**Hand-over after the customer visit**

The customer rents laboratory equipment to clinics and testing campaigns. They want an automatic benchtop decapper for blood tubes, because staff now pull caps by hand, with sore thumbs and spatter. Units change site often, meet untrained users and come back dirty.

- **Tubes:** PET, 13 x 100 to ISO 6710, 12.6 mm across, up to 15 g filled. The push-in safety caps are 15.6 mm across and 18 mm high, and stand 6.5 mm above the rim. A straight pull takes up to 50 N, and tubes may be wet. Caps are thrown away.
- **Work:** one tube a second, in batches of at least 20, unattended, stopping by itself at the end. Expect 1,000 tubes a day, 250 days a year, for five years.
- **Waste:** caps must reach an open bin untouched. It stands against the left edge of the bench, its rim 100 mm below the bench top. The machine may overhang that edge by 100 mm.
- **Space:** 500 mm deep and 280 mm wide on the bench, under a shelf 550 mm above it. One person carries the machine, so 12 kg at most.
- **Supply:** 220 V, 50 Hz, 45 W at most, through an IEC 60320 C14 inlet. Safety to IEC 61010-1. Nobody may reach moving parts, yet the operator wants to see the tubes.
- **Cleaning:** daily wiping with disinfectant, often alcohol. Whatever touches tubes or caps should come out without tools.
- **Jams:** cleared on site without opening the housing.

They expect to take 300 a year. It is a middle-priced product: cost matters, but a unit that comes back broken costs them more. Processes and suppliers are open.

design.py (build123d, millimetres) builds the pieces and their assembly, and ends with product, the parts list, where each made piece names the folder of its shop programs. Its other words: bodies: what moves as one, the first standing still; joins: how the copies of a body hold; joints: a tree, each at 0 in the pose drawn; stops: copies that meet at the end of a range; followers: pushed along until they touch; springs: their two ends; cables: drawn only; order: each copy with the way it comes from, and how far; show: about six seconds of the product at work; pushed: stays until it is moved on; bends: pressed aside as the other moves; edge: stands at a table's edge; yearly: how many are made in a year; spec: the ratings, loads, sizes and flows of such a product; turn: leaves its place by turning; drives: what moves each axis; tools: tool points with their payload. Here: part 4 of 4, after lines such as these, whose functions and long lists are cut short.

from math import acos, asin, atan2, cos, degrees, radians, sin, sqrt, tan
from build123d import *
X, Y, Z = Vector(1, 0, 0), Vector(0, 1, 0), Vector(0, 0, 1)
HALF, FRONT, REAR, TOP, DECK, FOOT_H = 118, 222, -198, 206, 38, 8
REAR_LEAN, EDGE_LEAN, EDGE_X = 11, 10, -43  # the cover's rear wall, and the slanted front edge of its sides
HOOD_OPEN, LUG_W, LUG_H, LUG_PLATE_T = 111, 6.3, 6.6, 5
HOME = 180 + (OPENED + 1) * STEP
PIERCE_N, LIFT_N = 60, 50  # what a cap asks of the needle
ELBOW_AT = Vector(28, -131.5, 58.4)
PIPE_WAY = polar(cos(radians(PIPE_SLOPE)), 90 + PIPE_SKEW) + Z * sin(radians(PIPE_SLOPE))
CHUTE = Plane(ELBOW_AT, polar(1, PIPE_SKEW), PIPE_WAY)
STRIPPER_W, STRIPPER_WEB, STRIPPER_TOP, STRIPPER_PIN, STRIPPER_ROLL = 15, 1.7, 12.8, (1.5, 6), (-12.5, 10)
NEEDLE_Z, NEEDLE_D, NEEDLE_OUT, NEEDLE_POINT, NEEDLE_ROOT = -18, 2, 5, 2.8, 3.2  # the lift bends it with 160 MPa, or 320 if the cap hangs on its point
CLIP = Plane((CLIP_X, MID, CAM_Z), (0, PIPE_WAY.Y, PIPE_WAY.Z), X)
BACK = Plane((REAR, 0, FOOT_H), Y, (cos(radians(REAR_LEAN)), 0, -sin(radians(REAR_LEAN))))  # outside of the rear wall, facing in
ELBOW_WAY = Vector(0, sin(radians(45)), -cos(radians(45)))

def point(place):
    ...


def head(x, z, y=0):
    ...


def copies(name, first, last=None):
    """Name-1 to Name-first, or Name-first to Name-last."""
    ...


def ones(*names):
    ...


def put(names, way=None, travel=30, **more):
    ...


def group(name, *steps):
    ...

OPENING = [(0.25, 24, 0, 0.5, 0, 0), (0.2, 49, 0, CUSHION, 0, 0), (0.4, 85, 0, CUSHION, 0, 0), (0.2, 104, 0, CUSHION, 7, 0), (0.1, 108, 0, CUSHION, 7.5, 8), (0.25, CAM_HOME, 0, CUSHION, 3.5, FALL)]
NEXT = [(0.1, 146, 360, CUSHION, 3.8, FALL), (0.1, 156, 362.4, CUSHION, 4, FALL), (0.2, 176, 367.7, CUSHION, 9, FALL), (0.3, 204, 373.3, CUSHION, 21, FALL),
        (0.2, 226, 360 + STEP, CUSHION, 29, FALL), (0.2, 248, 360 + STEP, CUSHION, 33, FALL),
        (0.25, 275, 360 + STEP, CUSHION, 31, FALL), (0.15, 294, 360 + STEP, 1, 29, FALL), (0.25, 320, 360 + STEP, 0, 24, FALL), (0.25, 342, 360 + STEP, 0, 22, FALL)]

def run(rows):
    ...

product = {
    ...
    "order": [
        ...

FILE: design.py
        # The shaft is built on the bench. The motor plate is dowelled and screwed down first, and the end bracket is tightened where the shaft holds it.
        group("end", put("End bracket-1"), put(["Camshaft bearing outer-1", "Camshaft bearing inner-1"], -Y), put("End post-1", Y)),
        group("shaft", put("Camshaft-1"), put("@end", -Y, 45), put("Decap cam-1", Y, 45), put("Set screw-3", Z), put("Support cam-1", Y), put("Set screw-2", Z)),
        group("drive", put("Motor plate-1"), put(["Motor-1", "Motor shaft-1"], Y, 40), put(copies("Motor screw", 4), -Y),
              put(["Home switch-1", "Switch lever-1"], -Y), put(copies("Switch screw", 2), -Y), put("Switch hub-1", -Y), put("Long set screw-3", Z),
              put("@shaft", -Y), put("Set screw-1", Z)),
        put("@drive", path=[[-55, 0, 0], [0, 0, 220]]), put(copies("Base dowel", 5, 6), -Z), put(copies("Frame screw", 3, 5), -Z),
        put(copies("End screw", 4), -Y), put("Rocker spring-1", path=[[-10, 0, 0], [0, 0, 110]]), put("Index cam-1", -Y), put("Set screw-4", Z),
        group("lever", put("Pull lever-1"), put(["Lever bush-1", "Lever post-1", "Cam follower-1"], -Y), put("Washer M5-1", Y), put("Lock nut M5-2", Y),
              put("Lever block-1", -Z, 40), put("Lever pin-1", Y, 40)),
        put("@lever", path=[[-30, 0, 0], [0, 0, 220]]), put(copies("Frame screw", 6, 7), -Z),
        put("Arm screw-1", Y), put("Nut M5-1", -Y), put("Lever spring-1", -Y),
        group("index", put("Index lever-1"), put("Index roller-1", Y), put("Roller screw-1", Y), put("Nut M5-2", -Y), put("Index spacer-1", Y)),
        put("@index", path=[[0, -25, 0], [0, 0, 200]]), put("Index washer-1", -Y), put("Index screw-1", -Y, 45),

        group("chute", put("Chute-1"), put("Chute clip-1", -CLIP.y_dir), put(copies("Rivet", 2), CLIP.y_dir), put("Elbow-1", -PIPE_WAY, 40),
              put("Drop pipe-1", CHUTE.from_local_coords(ELBOW_WAY) - ELBOW_AT, 40)),
        put("@chute", -CLIP.x_dir, 60),
        group("head", put("Head barrel-1"), put("Height spring-1", X), put("Holder-1", X), put("Head screw-1", X), put("Needle-1", -X, 9), put("Needle nut-1", X),
              put("Stripper-1", path=[[-7.5, 0, 0], [0, 0, -40]]), put("Head pin-1", Y), put("Stripper roller-1", Z), put("Head pin-2", Y), put("Stripper spring-1", X), put("Leaf screw-3", X),
              put("Head spring-1", -X, 45)),
        put("@head", X, 30), put("Bayonet pin-1", Y),  # the pin is pressed into the rod first, and the head pushed and turned over it
        group("hood", put("Hood top-1"), put("Hood left-1", -Y), put("Hood right-1", Y), put("Hinge pad-1", Y), put(["Hinge pad-2", "Hood striker-1"], -Y), put("Knob-1", X),
              put("Nylon washer-5", -X), put("Grip screw-1", -X), put("Hinge spring-1", Y), put("Hinge spring-2", -Y)),
        put("@hood", path=[[10, 0, 1], [50, 0, 29], [0, 0, 200]]),
        put("Hinge bush-1", -Y), put("Hinge bush-2", Y), put("Hinge screw-1", -Y), put("Hinge screw-2", Y),
        put("Hood stop-1", Y, 15), put("Hood stop-2", -Y, 15), put("Lock nut M4-1", Y), put("Lock nut M4-2", -Y),

        group("cover", put("Cover-1"), put("Earth stud-2", -BACK.z_dir), put("Nut M4-4", BACK.z_dir), put("Nut M4-7", BACK.z_dir),
              put(["Power switch-1", "Power rocker-1"], Z, 40), put(["Start switch-1", "Start button-1"], Z, 40), put(["Stop switch-1", "Stop button-1"], Z, 40),
              put(ones("Start switch nut", "Stop switch nut") + ["Cable clip-4"], -Z)),
        put("@cover", Z.rotate(Axis.Y, -EDGE_LEAN), 210), put(["Cover screw-1", "Cover screw-3"], -Y), put(["Cover screw-2", "Cover screw-4"], Y),
    ],
    "show": [*run(OPENING), {"move": {"stop": 1.5, "hood": HOOD_OPEN}, "seconds": 0.7},
             {"move": {"carousel": 540 - HOME}, "seconds": 0.8}, {"move": {"carousel": 360}, "seconds": 0.3}, {"move": {"stop": 0, "hood": 0}, "seconds": 0.6}, *run(NEXT)],
    "edge": [0, -1, HALF],  # the drop pipe hangs over the bench's edge, above the waste bin
    "spec": {"grams": 9000,
             "volts": 220, "watts": 45,
             "work": [{"drive": "camshaft", "by": "motor", "out": "pull lever", "travel": 20, "newtons": 6000, "rated": 2300},
                      {"drive": "camshaft", "by": "motor", "out": "rocker", "travel": 8, "newtons": 6000, "rated": 2300}],
             "loads": [{"on": "Needle-1", "newtons": PIERCE_N, "way": list(X)},
                       {"on": "Needle-1", "newtons": LIFT_N, "way": list(-Z), "at": point(head(-STRIPPER_WEB - NEEDLE_OUT / 2, NEEDLE_Z))}]},
}
